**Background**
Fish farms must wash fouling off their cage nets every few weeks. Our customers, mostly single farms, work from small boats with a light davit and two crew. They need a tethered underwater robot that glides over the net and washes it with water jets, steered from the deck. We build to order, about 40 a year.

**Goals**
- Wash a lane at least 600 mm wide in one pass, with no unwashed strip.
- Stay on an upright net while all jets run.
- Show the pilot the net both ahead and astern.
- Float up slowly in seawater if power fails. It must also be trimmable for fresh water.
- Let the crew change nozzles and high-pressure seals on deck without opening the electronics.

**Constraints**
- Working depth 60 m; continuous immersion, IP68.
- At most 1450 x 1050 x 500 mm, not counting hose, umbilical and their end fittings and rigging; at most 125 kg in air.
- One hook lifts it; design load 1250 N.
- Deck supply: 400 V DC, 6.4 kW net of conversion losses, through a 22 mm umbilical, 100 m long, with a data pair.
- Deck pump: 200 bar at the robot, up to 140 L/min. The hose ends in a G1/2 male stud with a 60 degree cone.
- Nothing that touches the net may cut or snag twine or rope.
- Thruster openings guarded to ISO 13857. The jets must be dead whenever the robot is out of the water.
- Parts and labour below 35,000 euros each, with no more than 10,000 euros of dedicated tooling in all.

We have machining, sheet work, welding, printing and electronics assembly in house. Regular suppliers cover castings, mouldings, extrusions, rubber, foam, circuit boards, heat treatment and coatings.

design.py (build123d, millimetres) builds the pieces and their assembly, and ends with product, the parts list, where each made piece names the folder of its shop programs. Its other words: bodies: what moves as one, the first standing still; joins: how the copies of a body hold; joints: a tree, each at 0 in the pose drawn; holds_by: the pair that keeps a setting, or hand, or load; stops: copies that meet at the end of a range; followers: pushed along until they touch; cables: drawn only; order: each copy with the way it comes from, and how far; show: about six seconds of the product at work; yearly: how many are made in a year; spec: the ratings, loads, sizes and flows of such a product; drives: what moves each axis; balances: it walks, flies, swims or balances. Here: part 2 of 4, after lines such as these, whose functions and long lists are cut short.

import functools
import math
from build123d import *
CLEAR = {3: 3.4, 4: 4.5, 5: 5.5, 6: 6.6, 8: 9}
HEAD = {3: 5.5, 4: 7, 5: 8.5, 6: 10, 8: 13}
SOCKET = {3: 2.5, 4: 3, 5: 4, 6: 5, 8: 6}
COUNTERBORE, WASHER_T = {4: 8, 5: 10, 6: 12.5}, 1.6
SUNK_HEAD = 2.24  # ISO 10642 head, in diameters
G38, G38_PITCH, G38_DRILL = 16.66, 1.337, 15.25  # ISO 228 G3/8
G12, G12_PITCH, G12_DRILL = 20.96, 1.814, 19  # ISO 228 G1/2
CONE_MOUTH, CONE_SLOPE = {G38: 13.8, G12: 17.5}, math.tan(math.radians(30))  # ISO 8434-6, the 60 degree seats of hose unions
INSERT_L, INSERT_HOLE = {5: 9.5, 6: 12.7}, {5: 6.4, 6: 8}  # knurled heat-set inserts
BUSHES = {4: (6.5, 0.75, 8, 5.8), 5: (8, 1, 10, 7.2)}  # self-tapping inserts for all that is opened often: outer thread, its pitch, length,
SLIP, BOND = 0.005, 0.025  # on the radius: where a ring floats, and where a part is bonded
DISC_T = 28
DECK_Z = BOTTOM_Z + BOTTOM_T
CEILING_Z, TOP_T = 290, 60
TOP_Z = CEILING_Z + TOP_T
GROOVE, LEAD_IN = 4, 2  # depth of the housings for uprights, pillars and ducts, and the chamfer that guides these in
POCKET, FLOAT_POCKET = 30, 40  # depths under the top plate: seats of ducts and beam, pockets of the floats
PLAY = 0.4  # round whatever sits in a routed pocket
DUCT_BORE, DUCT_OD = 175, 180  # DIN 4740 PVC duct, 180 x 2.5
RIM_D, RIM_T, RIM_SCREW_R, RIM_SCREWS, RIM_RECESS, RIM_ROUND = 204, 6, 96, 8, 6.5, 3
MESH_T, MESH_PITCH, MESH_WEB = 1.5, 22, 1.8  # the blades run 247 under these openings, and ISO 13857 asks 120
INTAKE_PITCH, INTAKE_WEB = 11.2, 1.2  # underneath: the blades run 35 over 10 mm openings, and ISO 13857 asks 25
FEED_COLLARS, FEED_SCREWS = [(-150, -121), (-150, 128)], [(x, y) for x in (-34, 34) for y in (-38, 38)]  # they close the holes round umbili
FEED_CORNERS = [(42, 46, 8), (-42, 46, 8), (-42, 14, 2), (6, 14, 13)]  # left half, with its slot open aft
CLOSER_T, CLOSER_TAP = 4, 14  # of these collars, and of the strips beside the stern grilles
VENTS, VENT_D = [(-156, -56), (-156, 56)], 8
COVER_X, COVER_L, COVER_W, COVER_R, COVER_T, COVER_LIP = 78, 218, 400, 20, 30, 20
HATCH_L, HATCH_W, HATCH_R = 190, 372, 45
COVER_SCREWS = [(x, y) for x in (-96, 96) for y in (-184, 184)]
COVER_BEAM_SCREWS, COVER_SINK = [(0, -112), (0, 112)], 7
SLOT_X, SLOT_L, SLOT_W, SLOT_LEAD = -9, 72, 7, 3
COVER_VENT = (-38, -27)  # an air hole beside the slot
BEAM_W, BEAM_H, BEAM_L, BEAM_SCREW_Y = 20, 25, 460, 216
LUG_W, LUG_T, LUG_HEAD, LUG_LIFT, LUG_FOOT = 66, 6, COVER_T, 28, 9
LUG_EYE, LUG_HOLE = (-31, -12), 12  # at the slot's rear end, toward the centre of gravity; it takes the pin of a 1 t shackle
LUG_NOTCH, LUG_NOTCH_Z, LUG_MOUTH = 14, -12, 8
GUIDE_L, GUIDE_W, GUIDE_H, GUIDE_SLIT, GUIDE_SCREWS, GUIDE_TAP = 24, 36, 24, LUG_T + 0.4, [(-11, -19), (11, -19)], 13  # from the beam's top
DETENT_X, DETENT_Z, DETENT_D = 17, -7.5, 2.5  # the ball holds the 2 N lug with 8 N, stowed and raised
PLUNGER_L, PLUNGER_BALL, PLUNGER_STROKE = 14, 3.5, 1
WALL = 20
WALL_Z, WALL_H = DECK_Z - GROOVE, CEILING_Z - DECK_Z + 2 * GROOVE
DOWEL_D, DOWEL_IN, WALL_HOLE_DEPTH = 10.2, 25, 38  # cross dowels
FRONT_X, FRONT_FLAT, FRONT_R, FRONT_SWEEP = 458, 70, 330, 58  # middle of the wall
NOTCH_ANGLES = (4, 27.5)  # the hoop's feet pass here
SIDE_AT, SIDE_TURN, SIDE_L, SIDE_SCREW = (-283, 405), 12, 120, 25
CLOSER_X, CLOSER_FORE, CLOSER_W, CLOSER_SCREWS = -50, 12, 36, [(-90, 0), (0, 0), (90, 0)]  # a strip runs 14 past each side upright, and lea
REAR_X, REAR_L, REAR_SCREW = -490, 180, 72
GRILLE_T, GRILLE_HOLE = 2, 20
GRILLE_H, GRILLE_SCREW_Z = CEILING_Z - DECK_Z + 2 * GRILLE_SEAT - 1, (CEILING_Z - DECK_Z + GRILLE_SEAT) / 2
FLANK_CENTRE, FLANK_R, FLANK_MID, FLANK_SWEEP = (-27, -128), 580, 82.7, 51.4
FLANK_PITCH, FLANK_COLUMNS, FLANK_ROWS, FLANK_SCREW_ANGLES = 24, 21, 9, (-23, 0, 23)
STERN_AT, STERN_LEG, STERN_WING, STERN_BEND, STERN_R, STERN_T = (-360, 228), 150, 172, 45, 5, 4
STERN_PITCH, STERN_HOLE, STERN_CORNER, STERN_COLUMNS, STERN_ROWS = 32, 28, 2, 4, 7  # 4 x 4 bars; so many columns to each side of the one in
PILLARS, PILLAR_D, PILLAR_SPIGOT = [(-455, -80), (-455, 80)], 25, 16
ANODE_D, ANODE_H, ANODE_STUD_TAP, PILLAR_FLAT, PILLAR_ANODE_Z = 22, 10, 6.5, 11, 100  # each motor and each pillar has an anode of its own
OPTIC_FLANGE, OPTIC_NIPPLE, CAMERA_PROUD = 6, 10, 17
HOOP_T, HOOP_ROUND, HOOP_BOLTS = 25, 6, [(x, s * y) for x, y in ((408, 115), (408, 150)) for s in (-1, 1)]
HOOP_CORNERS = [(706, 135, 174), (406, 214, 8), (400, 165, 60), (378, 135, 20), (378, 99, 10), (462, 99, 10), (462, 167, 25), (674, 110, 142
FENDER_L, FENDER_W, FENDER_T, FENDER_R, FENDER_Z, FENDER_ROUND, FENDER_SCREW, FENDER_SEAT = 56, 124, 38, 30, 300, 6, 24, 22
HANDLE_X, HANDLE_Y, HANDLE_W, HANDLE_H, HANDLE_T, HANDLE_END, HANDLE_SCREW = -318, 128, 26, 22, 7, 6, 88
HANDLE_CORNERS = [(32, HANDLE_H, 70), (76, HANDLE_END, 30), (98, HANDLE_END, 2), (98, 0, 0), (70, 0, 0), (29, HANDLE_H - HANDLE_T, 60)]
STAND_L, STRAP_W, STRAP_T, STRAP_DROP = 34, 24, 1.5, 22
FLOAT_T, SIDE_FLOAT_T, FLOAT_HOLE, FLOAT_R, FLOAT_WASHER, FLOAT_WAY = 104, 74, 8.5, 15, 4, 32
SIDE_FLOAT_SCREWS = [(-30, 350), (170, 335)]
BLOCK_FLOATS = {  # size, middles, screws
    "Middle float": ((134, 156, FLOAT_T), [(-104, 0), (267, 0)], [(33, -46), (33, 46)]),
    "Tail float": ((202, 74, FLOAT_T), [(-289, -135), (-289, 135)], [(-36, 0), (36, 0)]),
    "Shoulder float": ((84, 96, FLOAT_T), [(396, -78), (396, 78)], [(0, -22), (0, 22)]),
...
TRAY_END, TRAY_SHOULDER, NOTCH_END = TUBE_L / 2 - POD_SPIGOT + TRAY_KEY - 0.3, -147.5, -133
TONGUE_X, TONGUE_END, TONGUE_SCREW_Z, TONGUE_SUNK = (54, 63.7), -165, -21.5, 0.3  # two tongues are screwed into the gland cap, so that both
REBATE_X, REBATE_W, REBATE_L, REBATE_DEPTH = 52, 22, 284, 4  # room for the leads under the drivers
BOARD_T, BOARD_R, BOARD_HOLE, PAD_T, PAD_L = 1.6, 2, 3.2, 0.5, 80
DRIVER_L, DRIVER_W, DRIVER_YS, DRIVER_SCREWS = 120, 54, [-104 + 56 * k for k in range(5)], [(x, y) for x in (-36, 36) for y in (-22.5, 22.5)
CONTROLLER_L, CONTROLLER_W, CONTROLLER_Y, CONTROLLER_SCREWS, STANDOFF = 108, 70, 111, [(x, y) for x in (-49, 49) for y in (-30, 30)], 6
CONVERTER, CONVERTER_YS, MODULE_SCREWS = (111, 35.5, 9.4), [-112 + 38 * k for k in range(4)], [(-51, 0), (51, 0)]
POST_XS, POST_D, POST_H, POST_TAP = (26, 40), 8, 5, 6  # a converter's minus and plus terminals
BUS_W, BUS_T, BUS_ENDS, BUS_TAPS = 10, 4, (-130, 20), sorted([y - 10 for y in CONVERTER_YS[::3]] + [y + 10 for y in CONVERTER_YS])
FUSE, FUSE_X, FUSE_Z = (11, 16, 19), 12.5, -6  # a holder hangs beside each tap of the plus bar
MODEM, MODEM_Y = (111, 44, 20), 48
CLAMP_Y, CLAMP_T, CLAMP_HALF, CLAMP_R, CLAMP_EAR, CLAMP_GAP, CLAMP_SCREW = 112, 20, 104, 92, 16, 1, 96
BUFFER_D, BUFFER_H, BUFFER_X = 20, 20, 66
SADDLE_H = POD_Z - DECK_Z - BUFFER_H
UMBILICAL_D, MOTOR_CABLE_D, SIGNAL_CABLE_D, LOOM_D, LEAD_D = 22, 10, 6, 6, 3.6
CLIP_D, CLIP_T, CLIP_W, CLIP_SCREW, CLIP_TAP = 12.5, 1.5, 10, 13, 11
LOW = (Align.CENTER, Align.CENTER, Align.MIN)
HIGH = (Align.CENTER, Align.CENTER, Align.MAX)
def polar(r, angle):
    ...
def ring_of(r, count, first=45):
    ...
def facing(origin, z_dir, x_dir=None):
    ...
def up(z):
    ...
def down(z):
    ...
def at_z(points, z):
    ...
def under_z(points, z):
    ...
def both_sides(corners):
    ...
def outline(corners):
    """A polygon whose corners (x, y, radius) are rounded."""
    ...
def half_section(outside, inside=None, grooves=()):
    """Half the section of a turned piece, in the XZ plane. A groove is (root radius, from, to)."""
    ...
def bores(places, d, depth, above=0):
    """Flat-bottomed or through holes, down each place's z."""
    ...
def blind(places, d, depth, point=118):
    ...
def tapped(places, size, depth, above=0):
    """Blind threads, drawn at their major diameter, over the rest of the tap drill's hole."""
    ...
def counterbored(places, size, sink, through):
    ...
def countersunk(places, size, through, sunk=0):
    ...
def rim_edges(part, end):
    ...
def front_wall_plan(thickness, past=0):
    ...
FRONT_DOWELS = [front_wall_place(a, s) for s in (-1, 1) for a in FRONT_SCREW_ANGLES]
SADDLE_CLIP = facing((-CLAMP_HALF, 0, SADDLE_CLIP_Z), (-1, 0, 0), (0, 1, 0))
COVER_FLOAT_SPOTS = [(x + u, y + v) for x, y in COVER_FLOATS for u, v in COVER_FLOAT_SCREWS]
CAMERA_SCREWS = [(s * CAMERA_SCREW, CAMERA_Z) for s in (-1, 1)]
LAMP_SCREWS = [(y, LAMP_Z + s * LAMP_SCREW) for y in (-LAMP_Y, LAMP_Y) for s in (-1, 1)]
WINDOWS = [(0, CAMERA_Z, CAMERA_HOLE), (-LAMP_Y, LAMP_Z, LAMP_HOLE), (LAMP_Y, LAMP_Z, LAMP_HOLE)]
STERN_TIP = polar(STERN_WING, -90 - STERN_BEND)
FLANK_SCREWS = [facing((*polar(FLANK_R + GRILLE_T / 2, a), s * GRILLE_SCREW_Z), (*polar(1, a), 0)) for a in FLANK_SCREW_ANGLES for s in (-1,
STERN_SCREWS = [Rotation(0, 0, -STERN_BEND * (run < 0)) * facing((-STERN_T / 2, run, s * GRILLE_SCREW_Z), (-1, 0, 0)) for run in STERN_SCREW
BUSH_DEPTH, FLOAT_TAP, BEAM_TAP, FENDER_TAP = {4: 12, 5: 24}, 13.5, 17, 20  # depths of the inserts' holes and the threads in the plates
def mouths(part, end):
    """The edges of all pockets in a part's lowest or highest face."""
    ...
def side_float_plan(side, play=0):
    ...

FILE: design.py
def make_inspection_cover():
    with BuildPart() as cover:
        with BuildSketch():
            RectangleRounded(COVER_L, COVER_W, COVER_R)
        extrude(amount=-COVER_LIP)
        with BuildSketch():  # spigot in the hatch
            RectangleRounded(HATCH_L - 4 * PLAY, HATCH_W - 4 * PLAY, HATCH_R)
        extrude(amount=-COVER_T)
        with BuildSketch(Location((SLOT_X, 0, 0))):
            SlotOverall(SLOT_L, SLOT_W)
        extrude(amount=-COVER_T, mode=Mode.SUBTRACT)
        chamfer(mouths(cover, 0), SLOT_LEAD)  # it finds the lug
        counterbored(at_z(COVER_SCREWS + COVER_BEAM_SCREWS, 0), 5, COVER_SINK, COVER_T)
        bores(at_z([COVER_VENT], 0), VENT_D, COVER_T)
        tapped(under_z(COVER_FLOAT_SPOTS, -COVER_T), 6, FLOAT_TAP)
    return cover.part


def wall_fixings(places):
    """For each place on a wall's middle: a bolt hole in both edges, and the cross dowels' holes."""
    spots = [tuple(p.position) for p in places]
    blind(at_z(spots, WALL_H) + under_z(spots, 0), CLEAR[6], WALL_HOLE_DEPTH)
    bores([Location((0, 0, z)) * p for p in places for z in (DOWEL_IN, WALL_H - DOWEL_IN)], DOWEL_D, WALL, WALL)


def wall_windows(place):
    """Windows and screw holes for a camera and two lamps; place is the wall's middle, x along it and y up."""
    for u, z, d in WINDOWS + [(u, z, CLEAR[4]) for u, z in CAMERA_SCREWS + LAMP_SCREWS]:
        bores([place * Location((u, z - WALL_Z, 0))], d, WALL, WALL)


def make_front_upright():
    with BuildPart() as wall:
        extrude(front_wall_plan(WALL), WALL_H, dir=(0, 0, 1))
        for side in (-1, 1):
            with BuildSketch():
                with Locations((FRONT_X - FRONT_R, side * FRONT_FLAT)):
                    Polygon((0, 0), *[polar(FRONT_R + 2 * WALL, side * a) for a in NOTCH_ANGLES[::side]], align=None)
            extrude(amount=GROOVE + HOOP_T + 2 * PLAY, mode=Mode.SUBTRACT)
        wall_windows(facing((FRONT_X, 0, 0), (1, 0, 0), (0, 1, 0)))
        wall_fixings(FRONT_DOWELS)
    return wall.part


def make_side_upright():
    with BuildPart() as wall:
        Box(SIDE_L, WALL, WALL_H, align=LOW)
        wall_fixings([facing((s * SIDE_SCREW, 0, 0), (0, 1, 0)) for s in (-1, 1)])
        bores([facing((CLOSER_X, 0, WALL_H / 2 + u), (0, 1, 0)) for u, _ in CLOSER_SCREWS], 4, WALL, WALL)  # M4 right through, for a strip on either face
    return wall.part


def make_rear_upright():
    with BuildPart() as wall:
        Box(REAR_L, WALL, WALL_H, align=LOW)
        wall_windows(Location(Plane.XZ))
        wall_fixings([facing((s * REAR_SCREW, 0, 0), (0, 1, 0)) for s in (-1, 1)])
    return wall.part


def make_flank_grille():
    with BuildPart() as grille:
        with BuildSketch(Plane.XZ.rotated((0, 0, -FLANK_SWEEP / 2))):
            with Locations((FLANK_R, 0)):
                Rectangle(GRILLE_T, GRILLE_H)
        revolve(axis=Axis.Z, revolution_arc=FLANK_SWEEP)
        step = math.degrees(FLANK_PITCH / FLANK_R)
        with PolarLocations(FLANK_R, FLANK_COLUMNS, -step * (FLANK_COLUMNS - 1) / 2, step * FLANK_COLUMNS):
            with Locations(*[(0, 0, FLANK_PITCH * (k - (FLANK_ROWS - 1) / 2)) for k in range(FLANK_ROWS)]):
                Box(3 * GRILLE_T, GRILLE_HOLE, GRILLE_HOLE, mode=Mode.SUBTRACT)
        bores(FLANK_SCREWS, CLEAR[4], 2 * GRILLE_T, GRILLE_T)
    return grille.part


def make_stern_grille():
    with BuildPart() as grille:
        with BuildSketch():
            with BuildLine():
                FilletPolyline((0, STERN_LEG), (0, 0), STERN_TIP, radius=STERN_R + STERN_T / 2)
            trace(line_width=STERN_T)
        extrude(amount=GRILLE_H / 2, both=True)
        for turn in (90, -90 - STERN_BEND):
            with BuildSketch(Plane.XZ.rotated((0, 0, turn))):
                with Locations((STERN_PITCH * STERN_COLUMNS / 2, 0)), GridLocations(STERN_PITCH, STERN_PITCH, STERN_COLUMNS + 1, STERN_ROWS):
                    RectangleRounded(STERN_HOLE, STERN_HOLE, STERN_CORNER)
            extrude(amount=STERN_T, both=True, mode=Mode.SUBTRACT)
        bores(STERN_SCREWS, CLEAR[4], 2 * STERN_T)
    return grille.part


def make_closing_strip():
    """It closes the gap between a side upright and the end of its stern grille."""
    with BuildPart() as strip:
        with Locations((0, -CLOSER_FORE, 0)):
            Box(CEILING_Z - DECK_Z - 2, CLOSER_W, CLOSER_T, align=(Align.CENTER, Align.MIN, Align.MIN))
        bores(at_z(CLOSER_SCREWS, CLOSER_T), CLEAR[4], CLOSER_T)
    return strip.part


def make_closing_collar():
    """Its slot lets it pass round the hose or the umbilical."""
    with BuildPart() as collar:
        extrude(outline(both_sides(FEED_CORNERS)), CLOSER_T)
        fillet(rim_edges(collar, -1) + rim_edges(collar, 0), 1)
        bores(at_z(FEED_SCREWS, CLOSER_T), CLEAR[4], CLOSER_T)
    return collar.part


@functools.cache
def mesh_plan(pitch, web):
    count = 2 * math.ceil(DUCT_BORE / 2 / pitch) + 1
    with BuildSketch(mode=Mode.PRIVATE) as holes:
        with GridLocations(pitch, pitch, count, count):
            Rectangle(pitch - web, pitch - web)
        Circle(DUCT_BORE / 2, mode=Mode.INTERSECT)
    with BuildSketch(mode=Mode.PRIVATE) as plan:
        Circle(RIM_D / 2)
        add([f for f in holes.faces() if f.area > 40], mode=Mode.SUBTRACT)
        with Locations(*ring_of(RIM_SCREW_R, RIM_SCREWS, 0)):
            Circle(CLEAR[4] / 2, mode=Mode.SUBTRACT)
    return plan.face()


def make_duct_mesh():
    with BuildPart() as mesh:
        extrude(mesh_plan(MESH_PITCH, MESH_WEB), MESH_T)
    return mesh.part


def make_intake_mesh():
    with BuildPart() as mesh:
        extrude(mesh_plan(INTAKE_PITCH, INTAKE_WEB), MESH_T)
    return mesh.part


def make_mesh_rim():
    with BuildPart() as rim:
        revolve(half_section([(RIM_D / 2, 0), (RIM_D / 2, RIM_T, 1)], [(DUCT_BORE / 2, 0), (DUCT_BORE / 2, RIM_T)]), Axis.Z)
        fillet(mouths(rim, -1), RIM_ROUND)  # the duct's intake
        countersunk(at_z(ring_of(RIM_SCREW_R, RIM_SCREWS, 0), RIM_T), 4, RIM_T)
    return rim.part


def make_front_hoop():
    with BuildPart() as hoop:
        extrude(outline(both_sides(HOOP_CORNERS)), HOOP_T)
        fillet(rim_edges(hoop, -1) + rim_edges(hoop, 0), HOOP_ROUND)
        bores(at_z(HOOP_BOLTS, HOOP_T), CLEAR[8], HOOP_T)
    return hoop.part


FENDER_CORNERS = both_sides([(0, FENDER_W / 2, 7), (-FENDER_L, FENDER_W / 2, FENDER_R)])


def make_tail_fender():
    with BuildPart() as fender:
        extrude(outline(FENDER_CORNERS), FENDER_T)
        fillet(rim_edges(fender, -1) + rim_edges(fender, 0), FENDER_ROUND)
        counterbored([facing((-FENDER_L, s * FENDER_SCREW, FENDER_T / 2), (-1, 0, 0)) for s in (-1, 1)], 6, FENDER_L - FENDER_SEAT + WASHER_T, FENDER_L)
    return fender.part


def handle_plan():
    return outline(HANDLE_CORNERS + [(-x, z, r) for x, z, r in reversed(HANDLE_CORNERS)])


def make_handle():
    with BuildPart() as handle:
        extrude(Plane.XZ * handle_plan(), HANDLE_W / 2, both=True)
        countersunk(at_z([(-HANDLE_SCREW, 0), (HANDLE_SCREW, 0)], HANDLE_END), 6, HANDLE_END)
        countersunk(under_z([(0, 0)], HANDLE_H - HANDLE_T), 5, HANDLE_T)  # for the hose stand
    return handle.part


STUB_WAY = Vector(-math.cos(math.radians(STUB_SLOPE)), 0, math.sin(math.radians(STUB_SLOPE)))
TIP_WAY = Vector(-math.cos(math.radians(STUB_SLOPE + STUB_KICK)), 0, math.sin(math.radians(STUB_SLOPE + STUB_KICK)))
STAND_H = STUB_KNEE_Z + (BLOCK_X - HANDLE_X) * math.tan(math.radians(STUB_SLOPE)) - TOP_Z - HANDLE_H
SADDLE_PLANE = Plane(origin=(0, 0, STAND_H), z_dir=STUB_WAY, x_dir=(0, -1, 0))


def make_hose_stand():
    with BuildPart() as stand:
        with BuildSketch():
            RectangleRounded(STAND_L, STUB_D, 2)
        extrude(amount=STAND_H + STAND_L)
        with BuildSketch(SADDLE_PLANE):
            Circle(STUB_D / 2)
            with Locations((0, -7)):
                Rectangle(2 * STUB_D, 4 * STAND_L, align=(Align.CENTER, Align.MIN))
        extrude(amount=2 * STAND_L, both=True, mode=Mode.SUBTRACT)
        with Locations(Location(SADDLE_PLANE) * Location((0, -STRAP_DROP - STRAP_T, -8))):  # slot of the strap
            Box(2 * STUB_D, 2 * STRAP_T, STRAP_W + 1, mode=Mode.SUBTRACT)
        bores(under_z([(0, 0)], 0), INSERT_HOLE[5], INSERT_L[5] + 3)
    return stand.part


PILLAR_H = CEILING_Z - DECK_Z
PILLAR_OUT = [(PILLAR_SPIGOT / 2, -GROOVE, 0.5), (PILLAR_SPIGOT / 2, 0), (PILLAR_D / 2, 0, 0.5), (PILLAR_D / 2, PILLAR_H, 0.5), (PILLAR_SPIGOT / 2, PILLAR_H), (PILLAR_SPIGOT / 2, PILLAR_H + TOP_T, 1)]
PILLAR_TAP, PILLAR_ANODE = 17, facing((PILLAR_FLAT, 0, PILLAR_ANODE_Z), (1, 0, 0))


def make_pillar():
    with BuildPart() as pillar:
        revolve(half_section(PILLAR_OUT), Axis.Z)
        tapped(under_z([(0, 0)], -GROOVE) + at_z([(0, 0)], PILLAR_H + TOP_T), 8, PILLAR_TAP)
        with Locations(PILLAR_ANODE):
            Box(ANODE_D + 4, ANODE_D + 4, PILLAR_D, align=LOW, mode=Mode.SUBTRACT)
        tapped([PILLAR_ANODE], 4, ANODE_STUD_TAP)
    return pillar.part


COVER_TAP = 14
GUIDE_TAPS = [facing((BEAM_W / 2, y, z), (1, 0, 0)) for y, z in GUIDE_SCREWS]
PLUNGER = facing((DETENT_X, GUIDE_SLIT / 2, DETENT_Z), (0, -1, 0))
DETENTS = [facing((DETENT_X, LUG_T / 2, DETENT_Z - LUG_HEAD - lift), (0, 1, 0)) for lift in (0, LUG_LIFT)]
BALL_OUT = (GUIDE_SLIT - LUG_T + PLUNGER_BALL - math.sqrt(PLUNGER_BALL**2 - DETENT_D**2)) / 2  # how far the ball stands out, in a detent


def make_lifting_beam():
    with BuildPart() as beam:
        Box(BEAM_W, BEAM_L, BEAM_H, align=HIGH)
        bores(at_z([(0, -BEAM_SCREW_Y), (0, BEAM_SCREW_Y)], 0), CLEAR[6], BEAM_H)
        tapped(at_z(COVER_BEAM_SCREWS, 0), 5, COVER_TAP)
        tapped(GUIDE_TAPS, 4, GUIDE_TAP)
    return beam.part


def lug_plan():
    height = LUG_HEAD + BEAM_H + LUG_LIFT + LUG_FOOT
    with BuildSketch(mode=Mode.PRIVATE) as plan:
        with Locations((SLOT_X, 0)):
            RectangleRounded(LUG_W, height, 6, align=(Align.CENTER, Align.MAX))
        with Locations(LUG_EYE):
            Circle(LUG_HOLE / 2, mode=Mode.SUBTRACT)
        with Locations((0, -LUG_HEAD)):
            Rectangle(BEAM_W + 2 * PLAY, BEAM_H + LUG_LIFT, align=(Align.CENTER, Align.MAX), mode=Mode.SUBTRACT)
        with Locations((0, LUG_NOTCH_Z)):  # a hook draws it up by this keyhole, in line with the beam
            Circle(LUG_NOTCH / 2, mode=Mode.SUBTRACT)
            Rectangle(LUG_MOUTH, LUG_HEAD, align=(Align.CENTER, Align.MIN), mode=Mode.SUBTRACT)
    return plan.face()


def make_lifting_lug():
    with BuildPart() as lug:
        extrude(Plane.XZ * lug_plan(), LUG_T / 2, both=True)
        bores(DETENTS, DETENT_D, LUG_T)
    return lug.part


def guide_plan():
    with BuildSketch(mode=Mode.PRIVATE) as plan:
        with Locations((BEAM_W / 2, 0)):
            Rectangle(GUIDE_L, GUIDE_W, align=(Align.MIN, Align.CENTER))
        SlotCenterToCenter(2 * (SLOT_X + LUG_W / 2), GUIDE_SLIT, mode=Mode.SUBTRACT)
    return plan.face()


def make_lug_guide():
    """A fork on the beam's side, which keeps the lug under the slot and carries the ball plunger."""
    with BuildPart() as guide:
        extrude(up(-BEAM_H) * guide_plan(), GUIDE_H)
        bores([p * up(GUIDE_L) for p in GUIDE_TAPS], CLEAR[4], GUIDE_L)
        bores([PLUNGER], 6, GUIDE_W / 2)
    return guide.part


def make_trim_weight():
    with BuildPart() as weight:
        Box(*TRIM, align=LOW)
        bores(at_z(TRIM_SCREWS, TRIM[2]), CLEAR[5], TRIM[2])
    return weight.part


def make_side_float():
    with BuildPart() as block:
        extrude(side_float_plan(1), SIDE_FLOAT_T)
        bores(at_z(SIDE_FLOAT_SCREWS, SIDE_FLOAT_T), FLOAT_HOLE, SIDE_FLOAT_T)
    return block.part


def deep_float(corners, _, height, ways):
    with BuildPart() as block:
        with BuildSketch():
            Polygon(*corners, align=None)
        extrude(amount=-height)
        if ways:
            bores(at_z(ways, 0), FLOAT_WAY, height)
    return block.part


def make_flank_float():
    return deep_float(*DEEP_FLOATS["Flank float"])


def make_bow_float():
    return deep_float(*DEEP_FLOATS["Bow float"])


def make_cheek_float():
    return deep_float(*DEEP_FLOATS["Cheek float"])


def make_keel_float():
    return deep_float(*DEEP_FLOATS["Keel float"])


def make_stern_float():
    return deep_float(*DEEP_FLOATS["Stern float"])


def block_float(size, _, screws):
    length, width, height = size
    with BuildPart() as block:
        with BuildSketch():
            RectangleRounded(length, width, FLOAT_R)
        extrude(amount=-height)
        bores(at_z(screws, 0), FLOAT_HOLE, height)
    return block.part


def make_middle_float():
    return block_float(*BLOCK_FLOATS["Middle float"])


def make_tail_float():
    with BuildPart() as block:
        add(block_float(*BLOCK_FLOATS["Tail float"]))
        bores(at_z([NUT_RELIEF], 0), FLOAT_WAY, NUT_RELIEF_DEPTH)
    return block.part


def make_shoulder_float():
    return block_float(*BLOCK_FLOATS["Shoulder float"])


def make_corner_float():
    return block_float(*BLOCK_FLOATS["Corner float"])


def make_deck_float():
    return block_float(DECK_FLOAT, DECK_FLOATS, DECK_FLOAT_SCREWS)


def make_cover_float():
    return block_float(COVER_FLOAT, COVER_FLOATS, COVER_FLOAT_SCREWS)


# ---- Thruster
COLLAR_SCREWS = [facing((0, s * MOTOR_R, COLLAR_SCREW_Z), (0, s, 0)) for s in (-1, 1)]
CAP_GLAND, CAP_PLUG = (facing((CAP_FLAT, 0, z), (1, 0, 0), (0, 1, 0)) for z in (CAP_GLAND_Z, CAP_PLUG_Z))
CAP_ANODE = facing((0, CAP_ANODE_FLAT, -CAP_L / 2), (0, 1, 0))
DRIVE_HOLE = facing((DRIVE_HEX / 2, 0, DRIVE_L / 2), (1, 0, 0))
HOUSING_TAP, COLLAR_TAP, SHAFT_TAP = 10.5, 12, 12


def make_motor_housing():
    with BuildPart() as housing:
        revolve(half_section(HOUSING_OUT, HOUSING_IN), Axis.Z)
        tapped(under_z(ring_of(CAP_SCREW_R, 4), 0) + at_z(ring_of(NOSE_SCREW_R, 4), HOUSING_L), 4, HOUSING_TAP)
        tapped(COLLAR_SCREWS, 6, COLLAR_TAP)
    return housing.part


def make_motor_nose():
    with BuildPart() as nose:
        revolve(half_section(NOSE_OUT, NOSE_IN, [NOSE_GROOVE]), Axis.Z)
        counterbored(at_z(ring_of(NOSE_SCREW_R, 4), NOSE_END), 4, NOSE_END - NOSE_SEAT_Z, NOSE_END - HOUSING_L)
    return nose.part


def make_motor_cap():
    with BuildPart() as cap:
        revolve(half_section(CAP_OUT, CAP_IN, [CAP_GROOVE]), Axis.Z)
        with Locations((CAP_FLAT, 0, 0)):
            Box(MOTOR_R, 2 * MOTOR_R, 3 * CAP_L, align=(Align.MIN, Align.CENTER, Align.CENTER), mode=Mode.SUBTRACT)
        bores(at_z(ring_of(CAP_SCREW_R, 4), 0), CLEAR[4], CAP_L)
        bores(at_z(ring_of(LEAD_HOLE_R, 2, 0), CAP_SPIGOT), LEAD_HOLE_D, CAP_SPIGOT + 7)  # leads and oil
        bores([CAP_GLAND], GLAND, 15)
        bores([CAP_PLUG], 10, 15)
        with Locations(CAP_ANODE):
            Box(3 * CAP_L, 3 * CAP_L, MOTOR_R, align=LOW, mode=Mode.SUBTRACT)
        tapped([CAP_ANODE], 4, ANODE_STUD_TAP)
    return cap.part


def make_motor_dome():
    with BuildPart() as dome:
        revolve(half_section(DOME_OUT, DOME_IN), Axis.Z)
        bores(at_z(ring_of(CAP_SCREW_R, 4), 0), CLEAR[4], DOME_FLANGE)
        bores(under_z(ring_of(DOME_VENT_R, 4, 0), -DOME_L), DOME_VENT_D, DOME_L + DOME_FLOOR)
    return dome.part


def make_oil_piston():
    """Its stem is flush with the dome when the motor is full, and sinks as oil is lost."""
    with BuildPart() as piston:
        revolve(half_section(PISTON_OUT), Axis.Z)
        with BuildSketch(Plane.XY.offset(SKIRT_Z)):  # room of the spring
            Circle(SKIRT_R)
            Circle(SPRING_GUIDE_R, mode=Mode.SUBTRACT)
        extrude(amount=SPRING_L - PISTON_STROKE, mode=Mode.SUBTRACT)
        tapped([down(-DOME_L)], 5, STEM_TAP)  # a screw and washer hold it flush during filling
    return piston.part


def drive_hexagon(play=0):
    with BuildSketch(mode=Mode.PRIVATE) as plan:
        RegularPolygon((DRIVE_HEX + play) / 2, 6, major_radius=False, rotation=30)
    return plan.face()


def make_drive_collar():
    with BuildPart() as collar:
        revolve(half_section(DRIVE_OUT, DRIVE_IN), Axis.Z)
        extrude(drive_hexagon(), DRIVE_L, mode=Mode.INTERSECT)
        bores([DRIVE_HOLE], PIN_D, DRIVE_HEX)
    return collar.part

def make_motor_shaft():
    with BuildPart() as shaft:
        revolve(half_section(SHAFT_OUT, grooves=[SHAFT_RELIEF]), Axis.Z)
        tapped(at_z([(0, 0)], SHAFT_END), 5, SHAFT_TAP)
        bores([facing((0, 0, PIN_Z), (1, 0, 0))], PIN_D, 2 * SHAFT_R, 2 * SHAFT_R)
    return shaft.part


def make_spinner():
    with BuildPart() as spinner:
        revolve(half_section(SPINNER_OUT, SPINNER_IN), Axis.Z)
    return spinner.part


@functools.cache
def make_right_propeller():
    with BuildPart() as blade:
        for r, chord, thick in BLADE_SECTIONS:  # symmetric sections, for equal thrust both ways
            with BuildSketch(Plane.YZ.offset(r).rotated((math.degrees(math.atan2(PROP_PITCH, math.tau * r)), 0, 0))):
                with BuildLine():
                    for s in (-1, 1):
                        ThreePointArc((-s * chord / 2, s * BLADE_EDGE / 2), (0, s * thick / 2), (s * chord / 2, s * BLADE_EDGE / 2))
                        Line((s * chord / 2, s * BLADE_EDGE / 2), (s * chord / 2, -s * BLADE_EDGE / 2))
                make_face()
        loft()
        Cylinder(PROP_D / 2, 2 * HUB_L, rotation=(0, 0, 180), mode=Mode.INTERSECT)
    with BuildPart() as propeller:
        Cone(HUB_R, HUB_TIP_R, HUB_L, rotation=(0, 0, 180 / BLADES), align=LOW)
        with Locations((0, 0, HUB_L / 2)), PolarLocations(0, BLADES):
            add(blade.part)
        fillet([edge for wire in propeller.faces().filter_by(GeomType.CONE).sort_by(SortBy.AREA)[-1].inner_wires() for edge in wire.edges()], BLADE_FILLET)
        bores(at_z([(0, 0)], HUB_L), 2 * SHAFT_R + HUB_PLAY, HUB_L)
        extrude(drive_hexagon(HUB_PLAY), DRIVE_L, mode=Mode.SUBTRACT)  # socket of the drive collar, whose pin it shuts in
    return propeller.part


def make_left_propeller():
    with BuildPart() as propeller:
        add(mirror(make_right_propeller(), Plane.XZ, mode=Mode.PRIVATE))
    return propeller.part


SPIDER_SCREWS = [facing((*polar(DUCT_BORE / 2, a), COLLAR_SCREW_Z), (*polar(1, a), 0)) for a in STRUT_ANGLES]
DUCT_LOW, DUCT_HIGH, LUG_Z = THRUSTER_Z - CEILING_Z - POCKET + 0.5, THRUSTER_Z - DECK_Z + GROOVE, CEILING_Z - THRUSTER_Z
DUCT_CABLE = facing((DUCT_OD / 2, 0, CAP_GLAND_Z), (1, 0, 0))
FOOT_X, FOOT_Z = SURGE_Z - DECK_Z, (FOOT_SCREWS[0][1] + FOOT_SCREWS[1][1]) / 2
FOOT_INSERTS = [facing((FOOT_X, y, z), (1, 0, 0)) for y, z in FOOT_SCREWS]


def spider_plan():
    with BuildSketch(mode=Mode.PRIVATE) as plan:
        Circle(COLLAR_R)
        for turn in STRUT_ANGLES[:2]:
            Rectangle(DUCT_OD, STRUT_T, rotation=turn)
        fillet([v for v in plan.vertices() if math.hypot(v.X, v.Y) < COLLAR_R + 1 and abs(v.Y) > 1], 8)
        Circle(DUCT_BORE / 2 - 0.1, mode=Mode.INTERSECT)
    return plan.face()


def make_motor_spider():
    """The collar that holds a motor, on four struts."""
    with BuildPart() as spider:
        extrude(up(COLLAR_Z) * spider_plan(), COLLAR_L)
        fillet(rim_edges(spider, 0) + rim_edges(spider, -1), STRUT_ROUND)
        bores(at_z([(0, 0)], COLLAR_Z + COLLAR_L), 2 * MOTOR_R + 0.1, COLLAR_L)
        countersunk([p * up(COLLAR_R - MOTOR_R) for p in COLLAR_SCREWS], 6, COLLAR_R - MOTOR_R + 1)
        tapped(SPIDER_SCREWS, 5, STRUT_TAP)
    return spider.part


def make_vertical_duct():
    with BuildPart() as duct:
        revolve(half_section([(DUCT_OD / 2, DUCT_LOW), (DUCT_OD / 2, DUCT_HIGH)], [(DUCT_BORE / 2, DUCT_LOW), (DUCT_BORE / 2, DUCT_HIGH)]), Axis.Z)
        bores(SPIDER_SCREWS, CLEAR[5], 1, DUCT_OD - DUCT_BORE)
        bores([DUCT_CABLE], DUCT_CABLE_D, DUCT_OD - DUCT_BORE)
    return duct.part


def make_horizontal_duct():
    with BuildPart() as duct:
        revolve(half_section(NOZZLE_OUT, NOZZLE_IN), Axis.Z)
        bores(SPIDER_SCREWS, CLEAR[5], 1, NOZZLE_R - DUCT_BORE / 2)
    return duct.part


def duct_lug_plan():
    with BuildSketch(mode=Mode.PRIVATE) as plan:
        with Locations((DUCT_LUG_SCREWS[0][0] + 8, 0)):
            RectangleRounded(DUCT_LUG_W, DUCT_LUG_W, 8, align=(Align.MAX, Align.CENTER))
        Circle(DUCT_OD / 2 + CEMENT, mode=Mode.SUBTRACT)
    return plan.face()


def make_duct_lug():
    with BuildPart() as lug:
        extrude(up(LUG_Z) * duct_lug_plan(), -DUCT_LUG_T)
        bores(at_z(DUCT_LUG_SCREWS, LUG_Z), INSERT_HOLE[6], DUCT_LUG_T)
    return lug.part


def make_duct_foot():
    with BuildPart() as foot:
        with BuildSketch(Plane.XY.offset(FOOT_Z)):
            with Locations((FOOT_X, 0)):
                Rectangle(FOOT_T, FOOT_W, align=(Align.MAX, Align.CENTER))
            Circle(NOZZLE_R + CEMENT, mode=Mode.SUBTRACT)
        extrude(amount=FOOT_W / 2, both=True)
        blind(FOOT_INSERTS, INSERT_HOLE[6], INSERT_L[6] + 1)
    return foot.part


# ---- Swivel, discs and valve block
DISC_SCREWS = [polar(DISC_SCREW_R, a) for a in (90, 225, 315)]  # spaced to straddle the spray bar
SWIVEL_TAP, LID_TAP = 14, 10
WEEPS = [facing((s * SWIVEL_FLANGE_R, 0, WEEP_Z), (s, 0, 0)) for s in (-1, 1)]


def make_swivel_housing():
    with BuildPart() as housing:
        revolve(half_section(SWIVEL_OUT, SWIVEL_IN, [(*NECK_SEAL, "inside")]), Axis.Z)
        tapped(under_z(CARRIER_SCREWS, CARRIER_T), 4, CARRIER_TAP)
        tapped(under_z(DISC_SCREWS, 0), 8, SWIVEL_TAP)
        tapped(at_z(ring_of(LID_SCREW_R, 4), SWIVEL_L), 5, LID_TAP)
        bores(WEEPS, WEEP_D, SWIVEL_FLANGE_R)
    return housing.part


def make_seal_carrier():
    """It clamps the face seal's cartridge in the housing, and leads the water on into the spray bar; the pressure pushes it home."""
    with BuildPart() as carrier:
        revolve(half_section(CARRIER_OUT, CARRIER_IN, [DISC_GROOVE]), Axis.Z)
        countersunk(under_z(CARRIER_SCREWS, CARRIER_SUNK), 4, CARRIER_T)
        blind(at_z([CARTRIDGE_PIN], CARTRIDGE_Z), CARTRIDGE_PIN_D + 0.2, CARTRIDGE_PIN_D)
    return carrier.part


def make_swivel_cover():
    with BuildPart() as cover:
        revolve(half_section(LID_OUT, LID_IN, [LID_GROOVE, (*TRACK_SEAL, "inside")]), Axis.Z)
        bores(at_z(ring_of(LID_SCREW_R, 4), SWIVEL_L + LID_T), CLEAR[5], LID_T)
    return cover.part


def make_water_shaft():
    with BuildPart() as shaft:
        revolve(half_section(WATER_SHAFT_OUT, WATER_SHAFT_IN, WATER_SHAFT_RELIEFS), Axis.Z)
        with Locations(*[(0, s * (SHAFT_FLATS / 2 + 5), BRIDGE_SEAT) for s in (-1, 1)]):  # flats that key it in its bridge
            Box(4 * TRACK_R, 10, STUD_END, align=LOW, mode=Mode.SUBTRACT)
    return shaft.part


def spacer_walls(name):
    """The outer and the inner wall."""
    return [[(r, 0, 0.3), (r, SPACER_L, 0.3)] for r in SPACERS[name][::-1]]


def make_bearing_spacer():
    with BuildPart() as spacer:
        revolve(half_section(*spacer_walls("Bearing spacer")), Axis.Z)
    return spacer.part


def make_outer_spacer():
    with BuildPart() as spacer:
        revolve(half_section(*spacer_walls("Outer spacer")), Axis.Z)
    return spacer.part


def bridge_hole():
    with BuildSketch(mode=Mode.PRIVATE) as hole:
        Circle(BRIDGE_HOLE / 2)
        Rectangle(2 * BRIDGE_HOLE, SHAFT_FLATS + 0.5, mode=Mode.INTERSECT)
    return hole.face()


def make_swivel_bridge():
    leg, low, high = BRIDGE_IN + BRIDGE_T / 2, BRIDGE_T / 2, BRIDGE_H + BRIDGE_T / 2
    with BuildPart() as bridge:
        with BuildSketch(Plane.YZ):
            with BuildLine():
                FilletPolyline((-BRIDGE_END, low), (-leg, low), (-leg, high), (leg, high), (leg, low), (BRIDGE_END, low), radius=BRIDGE_R + BRIDGE_T / 2)
            trace(line_width=BRIDGE_T)
        extrude(amount=BRIDGE_W / 2, both=True)
        extrude(up(BRIDGE_H) * bridge_hole(), BRIDGE_T, mode=Mode.SUBTRACT)
        bores(at_z(BRIDGE_SCREWS, BRIDGE_T), 6, BRIDGE_T)
    return bridge.part


def jet_places(d, hand):
    """Seats of a disc's two nozzles, z along the jet; hand 1 spins it clockwise seen from above."""
    lean, down = math.sin(math.radians(JET_TILT)), math.cos(math.radians(JET_TILT))
    way = Vector(*polar(lean, hand * JET_SKEW), -down)
    return [Rotation(0, 0, turn) * facing(Vector(d / 2 - JET_INSET, 0, CHANNEL_Z) + way * JET_SEAT, way) for turn in (0, 180)]


def plug_places(d):
    return [facing((s * (d / 2 - BAR_INSET), 0, CHANNEL_Z), (s, 0, 0)) for s in (-1, 1)]


def jet_ways(d, hand):
    """Mouths of the holes through which a disc lets its jets out."""
    reach = CHANNEL_Z / math.cos(math.radians(JET_TILT)) + JET_WAY / 2 + 1 - JET_SEAT
    return [p * up(reach) for p in jet_places(d, hand)], reach + 1


def bar_pocket(d):
    with BuildSketch(mode=Mode.PRIVATE) as plan:
        RectangleRounded(d - 2 * BAR_INSET + 14, BAR_W + 2 * BAR_PLAY, 6.5)
    return plan.face()


def washing_disc(d, hand):
    with BuildPart() as disc:
        revolve(half_section([(DISC_HUB_R, 0), (d / 2 - BEVEL_W, DISC_CROWN), (d / 2, BEVEL_H), (d / 2, DISC_T)]), Axis.Z)
        fillet(rim_edges(disc, -1), DISC_TOP_ROUND)
        extrude(up(DISC_T) * bar_pocket(d), -BAR_H, mode=Mode.SUBTRACT)
        bores(under_z(DISC_SCREWS, 0), DISC_SINK_D, DISC_SINK)
        fillet(mouths(disc, 0), DISC_SINK_ROUND)
        countersunk(under_z(DISC_SCREWS, DISC_SINK), 8, DISC_T)
        places, depth = jet_ways(d, hand)
        blind(places, JET_WAY, depth)
    return disc.part


def spray_bar(d, hand):
    with BuildPart() as bar:
        with Locations((0, 0, CHANNEL_Z)):
            Box(d - 2 * BAR_INSET, BAR_W, BAR_H)
        blind([up(DISC_T)], 2 * DISC_SPIGOT_R, WELL_DEPTH)
        chamfer(mouths(bar, -1), 0.8)
        blind(plug_places(d), CHANNEL_D, d / 2 - BAR_INSET - CHANNEL_END)
        bores(plug_places(d), PLUG_D, PLUG_TAP)
        bores(jet_places(d, hand), JET_D, JET_SEAT - 1, JET_ENTRY)
        blind([p * up(JET_ENTRY) for p in jet_places(d, hand)], JET_SPOT, JET_ENTRY - CONE * (JET_SPOT - JET_D) / 2)
    return bar.part


def make_right_disc():
    return washing_disc(LARGE_DISC_D, 1)


def make_left_disc():
    return washing_disc(LARGE_DISC_D, -1)


def make_small_disc():
    return washing_disc(SMALL_DISC_D, 1)


def make_right_spray_bar():
    return spray_bar(LARGE_DISC_D, 1)


def make_left_spray_bar():
    return spray_bar(LARGE_DISC_D, -1)


def make_small_spray_bar():
    return spray_bar(SMALL_DISC_D, 1)


GALLERY_MOUTH = facing((0, BLOCK_Y1, GALLERY_Z), (0, 1, 0))
INLET = Location((0, INLET_Y, BLOCK_H - SPOT_DEPTH))
OUTLETS = at_z([(0, -OUTLET_Y), (0, OUTLET_Y)], BLOCK_H - SPOT_DEPTH) + [facing((BLOCK_W / 2 - SPOT_DEPTH, 0, GALLERY_Z), (1, 0, 0))]
BLOCK, BLOCK_TAP = Location((BLOCK_X, 0, DECK_Z)), 12


def make_valve_block():
    with BuildPart() as block:
        with Locations((0, (BLOCK_Y0 + BLOCK_Y1) / 2, 0)):
            Box(BLOCK_W, BLOCK_Y1 - BLOCK_Y0, BLOCK_H, align=LOW)
        for seats, thread, drill in (([INLET], G12, G12_DRILL), (OUTLETS, G38, G38_DRILL)):
            bores(seats, SPOT_D[thread], 0, SPOT_DEPTH)
            bores(seats, thread, PORT_THREAD)
            bores(seats, drill, PORT_DEPTH)
        blind([GALLERY_MOUTH], GALLERY_D, GALLERY_L)
        bores([GALLERY_MOUTH], GALLERY_PLUG, GALLERY_TAP)
        tapped(under_z(BLOCK_SCREWS, 0), 6, BLOCK_TAP)
    return block.part


# ---- Control pod
POD_SCREWS, TUBE_TAP = ring_of(POD_SCREW_R, 4), 13
CONNECTOR_SPOTS = {"Motor": [polar(CONNECTOR_R, a) for a in MOTOR_ANGLES], "Signal": [polar(CONNECTOR_R, a) for a in SIGNAL_ANGLES], "Umbilical": [(0, 0)]}
TONGUE_SCREWS = [facing((s * POD_CAP_OUT[0][0], 0, TONGUE_SCREW_Z), (s, 0, 0)) for s in (-1, 1)]
TONGUE_TAPS = [facing((s * TONGUE_X[1], -TUBE_L / 2 - TONGUE_SCREW_Z, 0), (s, 0, 0)) for s in (-1, 1)]
TRAY_HOLES = [(x, y + v) for y in DRIVER_YS for x, v in DRIVER_SCREWS] + [(x, y + v) for y in CONVERTER_YS + [MODEM_Y] for x, v in MODULE_SCREWS] + [(x, CONTROLLER_Y + y) for x, y in CONTROLLER_SCREWS]
TRAY_CORNERS = [(s * x, y, r) for s in (1, -1) for x, y, r in [(TRAY_W / 2, TRAY_END, 1), (TRAY_W / 2, TRAY_SHOULDER, 1), (TONGUE_X[1], TRAY_SHOULDER, 4.2), (TONGUE_X[1], TONGUE_END, 1),
                                                               (TONGUE_X[0], TONGUE_END, 2), (TONGUE_X[0], NOTCH_END, 8)][::s]]
REBATES = [(s * REBATE_X, sum(DRIVER_YS) / len(DRIVER_YS)) for s in (-1, 1)]


def make_pod_tube():
    with BuildPart() as tube:
        revolve(half_section(TUBE_OUT, [(r, -z) for r, z in TUBE_END_IN[::-1]] + TUBE_END_IN), Axis.Z)
        tapped(at_z(POD_SCREWS, TUBE_L / 2) + under_z(POD_SCREWS, -TUBE_L / 2), 4, TUBE_TAP)
    return tube.part


@functools.cache
def pod_cap():
    with BuildPart(mode=Mode.PRIVATE) as cap:
        revolve(half_section(POD_CAP_OUT, POD_CAP_IN + [(0, 0), (0, POD_FLANGE)], POD_GROOVES), Axis.Z)
        bores(at_z(POD_SCREWS, POD_FLANGE), CLEAR[4], POD_FLANGE)
        bores(at_z(POD_SCREWS, POD_FLANGE), POD_SPOT_D, POD_SPOT)
        tapped(under_z([CAP_EARTH], 0), 4, EARTH_TAP)
    return cap.part


def make_gland_cap():
    with BuildPart() as cap:
        add(pod_cap())
        for name, spots in CONNECTOR_SPOTS.items():
            bores(at_z(spots, POD_FLANGE), BOOT_HOLE if name == "Umbilical" else CONNECTORS[name][0], POD_FLANGE)
        bores(at_z([SECOND_SENSOR_AT], POD_FLANGE), 10, POD_FLANGE)
        countersunk(TONGUE_SCREWS, 4, POD_SEAT_R - POD_ROOM_R + 1, TONGUE_SUNK)
    return cap.part


def make_sensor_cap():
    with BuildPart() as cap:
        add(pod_cap())
        with Locations((0, 0, -POD_SPIGOT)):  # the tray's far end sits in this slot
            Box(2 * POD_R, TRAY_T + 0.2, TRAY_KEY, align=LOW, mode=Mode.SUBTRACT)
        bores(at_z([SENSOR_AT, VENT_AT], POD_FLANGE), 10, POD_FLANGE)
        tapped(at_z([ANODE_AT], POD_FLANGE), 5, ANODE_TAP)
    return cap.part


def make_pod_tray():
    with BuildPart() as tray:
        extrude(outline(TRAY_CORNERS), TRAY_T / 2, both=True)
        with BuildSketch(Plane.XY.offset(TRAY_T / 2)):
            with Locations(*REBATES):
                RectangleRounded(REBATE_W, REBATE_L, 6.5)
        extrude(amount=-REBATE_DEPTH, mode=Mode.SUBTRACT)
        bores(at_z(TRAY_HOLES, TRAY_T / 2), 3, TRAY_T)
        bores(at_z([TRAY_EARTH], TRAY_T / 2), 4, TRAY_T)
        bores(TONGUE_TAPS, 4, TONGUE_X[1] - TONGUE_X[0])
    return tray.part


def make_bus_bar():
    with BuildPart() as bar:
        with Locations((0, sum(BUS_ENDS) / 2, 0)):
            Box(BUS_W, BUS_ENDS[1] - BUS_ENDS[0], BUS_T, align=LOW)
        bores(at_z([(0, y) for y in CONVERTER_YS], BUS_T), CLEAR[4], BUS_T)
        bores(at_z([(0, y) for y in BUS_TAPS], BUS_T), 4, BUS_T)  # for the six boards' fuse holders or ring lugs
    return bar.part


def bare_board(length, width, screws, thickness=BOARD_T):
    with BuildPart() as board:
        with BuildSketch():
            RectangleRounded(length, width, BOARD_R)
        extrude(amount=thickness)
        bores(at_z(screws, thickness), BOARD_HOLE, thickness)
    return board.part


def make_driver_board():
    return bare_board(DRIVER_L, DRIVER_W, DRIVER_SCREWS)


def make_controller_board():
    return bare_board(CONTROLLER_L, CONTROLLER_W, CONTROLLER_SCREWS)


def saddle_plan():
    with BuildSketch(mode=Mode.PRIVATE) as plan:
        add(outline([(-CLAMP_HALF, -CLAMP_GAP, 0), (-CLAMP_HALF, -SADDLE_H, 20), (CLAMP_HALF, -SADDLE_H, 20), (CLAMP_HALF, -CLAMP_GAP, 0)]))
        Circle(POD_R, mode=Mode.SUBTRACT)
    return plan.face()


def clamp_plan():
    with BuildSketch(mode=Mode.PRIVATE) as plan:
        Circle(CLAMP_R - 4)
        Rectangle(2 * CLAMP_HALF, 2 * CLAMP_EAR)
        fillet([v for v in plan.vertices() if abs(v.X) < CLAMP_HALF - 1], 4.2)
        Circle(POD_R, mode=Mode.SUBTRACT)
        Rectangle(3 * CLAMP_HALF, 2 * CLAMP_R, align=(Align.CENTER, Align.MAX), mode=Mode.SUBTRACT)
    return plan.face()


SADDLE_TAP = 20


def make_pod_saddle():
    with BuildPart() as saddle:
        extrude(Plane.XZ * saddle_plan(), CLAMP_T / 2, both=True)
        tapped(at_z([(-CLAMP_SCREW, 0), (CLAMP_SCREW, 0)], -CLAMP_GAP) + under_z([(-BUFFER_X, 0), (BUFFER_X, 0)], -SADDLE_H), 6, SADDLE_TAP)
        tapped([SADDLE_CLIP * Location((0, CLIP_SCREW, 0))], 4, CLIP_TAP)
    return saddle.part


def make_pod_clamp():
    with BuildPart() as clamp:
        extrude(Plane.XZ * clamp_plan(), CLAMP_T / 2, both=True)
        bores(at_z([(-CLAMP_SCREW, 0), (CLAMP_SCREW, 0)], CLAMP_EAR), CLEAR[6], CLAMP_EAR)
    return clamp.part


# ---- Bought parts
def turned(outside, inside=None):
    with BuildPart() as piece:
        revolve(half_section(outside, inside), Axis.Z)
    return piece.part


def sleeve(inner, outer, low, high):
    return turned([(outer, low), (outer, high)], [(inner, low), (inner, high)])


def socket_screw(profile, across, top, depth):
    with BuildPart() as screw:
        revolve(half_section(profile), Axis.Z)
        with BuildSketch(Plane.XY.offset(top)):
            RegularPolygon(across / 2, 6, major_radius=False)
        extrude(amount=-depth, mode=Mode.SUBTRACT)
    return screw.part


def make_cap_screw(d, length):
    return socket_screw([(d / 2, -length, 0.1 * d), (d / 2, 0), (HEAD[d] / 2, 0), (HEAD[d] / 2, d, 0.1 * d)], SOCKET[d], d, 0.55 * d)


def make_sunk_screw(d, length):
    return socket_screw([(d / 2, -length, 0.1 * d), (d / 2, (1 - SUNK_HEAD) * d / 2), (SUNK_HEAD * d / 2, 0)], 0.62 * d, 0, 0.45 * d)


def make_button_screw(d, length):
    return socket_screw([(d / 2, -length, 0.1 * d), (d / 2, 0), (0.95 * d, 0), (0.95 * d, 0.1 * d), (0.8 * d, 0.33 * d), (0.42 * d, 0.55 * d)], 0.62 * d, 0.55 * d, 0.33 * d)


def make_channel_plug():
    return socket_screw([(PLUG_D / 2, -PLUG_L, 0.8), (PLUG_D / 2, 0)], 6, 0, 5)


def make_screw_plug(d, length, collar):
    return socket_screw([(d / 2, -length, 0.7), (d / 2, 0), (collar / 2, 0), (collar / 2, 3, 0.5)], d / 2, 3, 5)


def hex_fitting(profile, across, low, high, bore=0):
    """A turned body with a hexagon from low to high."""
    with BuildPart() as fitting:
        revolve(half_section(profile), Axis.Z)
        with BuildSketch(Plane.XY.offset(low)):
            RegularPolygon(across / 2, 6, major_radius=False)
        extrude(amount=high - low)
        if bore:
            Cylinder(bore / 2, 200, mode=Mode.SUBTRACT)
    return fitting.part


def make_nut(d, across, height, collar=0):
    return hex_fitting([(across / 2 - 0.5, 0), (across / 2 - 0.5, height + collar)], across, 0, height, d)


def make_gland(d, across, thread, height, cable):
    return hex_fitting([(d / 2, -thread, 0.7), (d / 2, 0), (across / 2 - 0.3, 0), (across / 2 - 0.3, height, 0.12 * across)], across, 0, 0.3 * height, cable + 0.4)


def make_socket(name, length=CONNECTOR_STUD):
    stud, across, nose, *_ = CONNECTORS[name]
    with BuildPart() as socket:
        add(hex_fitting([(stud / 2, -length, 0.7), (stud / 2, 0), (nose / 2, 0), (nose / 2, CONNECTOR_FACE, 0.7)], across, 0, CONNECTOR_HEX))
        bores(under_z([(0, 0)], -length), stud - 4, length - 2)  # the potted leads come out here
    return socket.part


def plug_body(name, tip):
    """A moulded plug with its locking sleeve, as it sits on its socket."""
    *_, nose, across, length = CONNECTORS[name]
    low, high = CONNECTOR_SLEEVE
    return turned([(across / 2, low, 0.5), (across / 2, high, 1.5), (nose / 2, high), (tip / 2, length, 1)], [(nose / 2, low), (nose / 2, CONNECTOR_FACE), (0, CONNECTOR_FACE), (0, length)])


def make_plug(name, cable):
    length = CONNECTORS[name][-1]
    with BuildPart() as plug:
        add(plug_body(name, cable + 4))
        bores(at_z([(0, 0)], length), cable + 0.4, length - CONNECTOR_SLEEVE[1])
    return plug.part


def make_umbilical_plug():
    mouth = facing((BOOT_L, 0, BOOT_Z), (1, 0, 0))
    with BuildPart() as plug:
        add(plug_body("Umbilical", BOOT_D))
        with Locations(mouth):
            Cylinder(BOOT_D / 2 - 1.5, BOOT_L, align=HIGH)
        bores([mouth], UMBILICAL_D + 0.4, BOOT_L - 5)
    return plug.part


def make_nipple(d, across, bore, length):
    seat = (CONE_MOUTH[d] - bore) / 2 / CONE_SLOPE
    with BuildPart() as nipple:
        add(hex_fitting([(d / 2, -NIPPLE_THREAD, 1), (d / 2, length, 1)], across, 0, length - NIPPLE_THREAD, bore))
        with Locations((0, 0, length)):
            Cone(bore / 2, CONE_MOUTH[d] / 2, seat, align=HIGH, mode=Mode.SUBTRACT)
    return nipple.part


def make_anode(d, height, stud, length):
    return turned([(stud / 2, -length, 0.1 * stud), (stud / 2, 0), (d / 2, 0), (0.45 * d, height, 2)])


def make_plunger_body():
    with BuildPart() as body:
        add(turned([(3, -PLUNGER_L, 0.5), (3, 0, 0.5)]))
        bores([up(0)], PLUNGER_BALL + 0.1, 0.6 * PLUNGER_L)
        with Locations((0, 0, -PLUNGER_L)):
            Box(PLUNGER_L, 1, 1.2, align=LOW, mode=Mode.SUBTRACT)
    return body.part


def make_plunger_ball():
    with BuildPart() as ball:
        Sphere(PLUNGER_BALL / 2, align=HIGH)
    return ball.part


def make_depth_sensor():
    return hex_fitting([(5, -22, 0.7), (5, 0), (7.5, 0), (7.5, 13, 1)], 16, 0, 6)


def make_standoff():
    with BuildPart() as standoff:
        add(hex_fitting([(1.5, -6, 0.3), (1.5, STANDOFF)], 5.5, 0, STANDOFF))
        bores(at_z([(0, 0)], STANDOFF), 3, STANDOFF - 1)
    return standoff.part


def make_bearing_nut():
    with BuildPart() as nut:  # DIN 981 KM4
        revolve(half_section([(13, -6), (16, -4), (16, 0)], [(10, -6), (10, 0)]), Axis.Z)
        with PolarLocations(16, 4):
            Box(4, 4, 14, mode=Mode.SUBTRACT)
    return nut.part


def make_inner_ring(bore, outside, width):
    return sleeve(bore / 2, bore / 2 + 0.16 * (outside - bore), 0, width)


def make_outer_ring(bore, outside, width):
    ring, balls = outside / 2 - 0.16 * (outside - bore), bore / 2 + 0.16 * (outside - bore) + 0.1
    return turned([(outside / 2, 0), (outside / 2, width)], [(ring, 0), (ring, 0.3), (balls, 0.3), (balls, width - 0.3), (ring, width - 0.3), (ring, width)])


def make_o_ring(root, cord):
    with BuildPart() as ring:
        Torus(root + cord / 2, cord / 2)
    return ring.part


def make_stator():
    low, high, coil, room = STACK_Z, STACK_Z + STACK_L, STATOR_R - 2.5, STATOR_BORE_R + 1.5
    return turned([(coil, low - WINDING, 1.5), (coil, low), (STATOR_R, low), (STATOR_R, high), (coil, high), (coil, high + WINDING, 1.5)],
                  [(room, low - WINDING, 1.5), (room, low), (STATOR_BORE_R, low), (STATOR_BORE_R, high), (room, high), (room, high + WINDING, 1.5)])


def make_rotor():
    with BuildPart() as rotor:
        add(sleeve(ROTOR_SEAT_R + BOND, STATOR_BORE_R - AIR_GAP, STACK_Z - 2, ROTOR_END))
        with PolarLocations(STATOR_BORE_R - AIR_GAP, 8):  # between the magnets
            Box(5, 1, 3 * ROTOR_END, mode=Mode.SUBTRACT)
    return rotor.part

def make_seal_head():
    return turned([(10, SEAL_Z), (10, SEAL_Z + 3), (8, SEAL_Z + 3), (8, SEAT_Z - 5), (10, SEAT_Z - 5), (10, SEAT_Z - 2), (8, SEAT_Z - 2), (8, SEAT_Z)], [(SHAFT_R - SLIP - BELLOWS_GRIP, SEAL_Z), (SHAFT_R - SLIP - BELLOWS_GRIP, SEAT_Z)])


def make_pressure_seal():
    with BuildPart() as cartridge:
        add(turned([(CARTRIDGE_FLANGE_R, CARTRIDGE_Z, 0.4), (CARTRIDGE_FLANGE_R, CARRIER_T), (CARTRIDGE_R, CARRIER_T), (CARTRIDGE_R, LEAK_Z), (FACE_R, LEAK_Z), (FACE_R, FACE_Z)],
                   [(WATER_BORE / 2, CARTRIDGE_Z), (WATER_BORE / 2, FACE_Z)]))
        with Locations((*CARTRIDGE_PIN, CARTRIDGE_Z)):
            Cylinder(CARTRIDGE_PIN_D / 2, 1.5, align=HIGH)
    return cartridge.part


def make_pressure_seat():
    top, shank = NECK_Z + FACE_SEAT_L, FACE_SEAT_THREAD / 2
    return socket_screw([(FACE_R + 1, FACE_Z), (FACE_R + 1, FACE_Z + 1), (FACE_SEAT_R, FACE_Z + 1), (FACE_SEAT_R, NECK_Z), (shank, NECK_Z), (shank, top, 0.6)], FACE_SEAT_KEY, top, top - FACE_Z)


def make_diaphragm():
    fold, gap = (CHAMBER_R + PISTON_R) / 2, CHAMBER_R - PISTON_R
    with BuildPart() as diaphragm:
        with BuildSketch(Plane.XZ):
            Polygon((0, PISTON_TOP), (PISTON_R, PISTON_TOP), (PISTON_R, FOLD_Z), (CHAMBER_R, FOLD_Z), (CHAMBER_R, 0), (DIAPHRAGM_R, 0), (DIAPHRAGM_R, DIAPHRAGM_T), (fold, DIAPHRAGM_T),
                    (fold, PISTON_TOP + DIAPHRAGM_WALL), (0, PISTON_TOP + DIAPHRAGM_WALL), align=None)
            with Locations((fold, FOLD_Z)):  # the fold rolls between piston and dome
                Circle(gap / 2)
                Circle(gap / 2 - DIAPHRAGM_WALL, mode=Mode.SUBTRACT)
                Rectangle(gap - 2 * DIAPHRAGM_WALL, DOME_L, align=(Align.CENTER, Align.MIN), mode=Mode.SUBTRACT)
        revolve(axis=Axis.Z)
    return diaphragm.part


def make_bush(size):
    d, _, length, _ = BUSHES[size]
    return turned([(d / 2, -length, 0.6), (d / 2, 0)], [(size / 2, -length), (size / 2, 0)])


def make_relief_valve():
    return hex_fitting([(5, -12, 0.7), (5, 0), (7.5, 0), (7.5, 16, 1)], 16, 0, 6)


def make_fuse_holder():
    with BuildPart() as holder:
        with BuildSketch():  # its feed tab
            Circle(4)
            Rectangle(FUSE_X, 8, align=(Align.MIN, Align.CENTER))
            Circle(2.15, mode=Mode.SUBTRACT)
        extrude(amount=TAG_T)
        with Locations((FUSE_X, 0, FUSE_Z)):
            Box(*FUSE, align=LOW)
    return holder.part


def make_nozzle():
    with BuildPart() as nozzle:
        add(socket_screw([(JET_D / 2, -JET_L, 0.5), (JET_D / 2, 0), (JET_HEAD / 2, CONE * (JET_HEAD - JET_D) / 2), (JET_HEAD / 2, JET_HEAD_L, 0.3)], 4, JET_HEAD_L, 2.5))
        Cylinder(JET_BORE / 2, 3 * JET_L, mode=Mode.SUBTRACT)
    return nozzle.part


def make_cross_dowel():
    with BuildPart() as dowel:
        Cylinder(5, WALL)
        chamfer(dowel.edges().filter_by(GeomType.CIRCLE), 0.5)
        Cylinder(3, WALL, rotation=(0, 90, 0), mode=Mode.SUBTRACT)
        with Locations((0, 0, WALL / 2)):
            Box(WALL, 1.5, 3, mode=Mode.SUBTRACT)
    return dowel.part


def make_buffer():
    return turned([(BUFFER_D / 2, 0, 0.5), (BUFFER_D / 2, BUFFER_H, 0.5), (3, BUFFER_H), (3, BUFFER_H + 18, 0.6)], [(3, 0), (3, 6), (0, 6), (0, BUFFER_H + 18)])


def optic_housing(d, length, screw, nipples):
    """A sealed camera or lamp behind its wall: the flange bears on z = 0, and the cables leave at the back."""
    with BuildPart() as housing:
        Cylinder(d / 2, length, align=HIGH)
        chamfer(rim_edges(housing, 0), 3)
        with BuildSketch():
            SlotCenterToCenter(2 * screw, 14)
        extrude(amount=-OPTIC_FLANGE)
        with Locations(*[(0, y, -length) for y in nipples]):
            Cylinder(5.5, OPTIC_NIPPLE, align=HIGH)
        bores(under_z([(0, y) for y in nipples], -length - OPTIC_NIPPLE), SIGNAL_CABLE_D + 0.4, OPTIC_NIPPLE)
        bores(at_z([(-screw, 0), (screw, 0)], 0), 4, OPTIC_FLANGE)
    return housing.part


def make_window(d, length, dome):
    with BuildPart() as window:
        Cylinder(d / 2, length, align=LOW)
        fillet(rim_edges(window, -1), dome)
    return window.part


def make_module(size, ear):
    """A converter or modem on its base plate, with two screw ears."""
    with BuildPart() as module:
        Box(size[0], size[1], ear, align=LOW)
        Box(size[0] - 18, size[1], size[2], align=LOW)
        bores(at_z(MODULE_SCREWS, ear), CLEAR[3], ear)
    return module.part


def make_bus_converter():
    posts = [(x, 0) for x in POST_XS]
    with BuildPart() as converter:
        add(make_module(CONVERTER, 4))
        with Locations(*at_z(posts, CONVERTER[2])):
            Cylinder(POST_D / 2, POST_H, align=LOW)
        bores(at_z(posts, CONVERTER[2] + POST_H), 4, POST_TAP)
    return converter.part


def make_earth_tag():
    with BuildPart() as tag:  # the wire leaves along x
        with BuildSketch():
            Circle(4.25)
            Rectangle(7.6, 3.4, align=(Align.MIN, Align.CENTER))
            Circle(2.15, mode=Mode.SUBTRACT)
        extrude(amount=TAG_T)
        with BuildSketch(Plane.YZ.offset(7)), Locations((0, 2.05)):
            Circle(2)
            Circle(2 - TAG_T, mode=Mode.SUBTRACT)
        extrude(amount=4.8)
    return tag.part
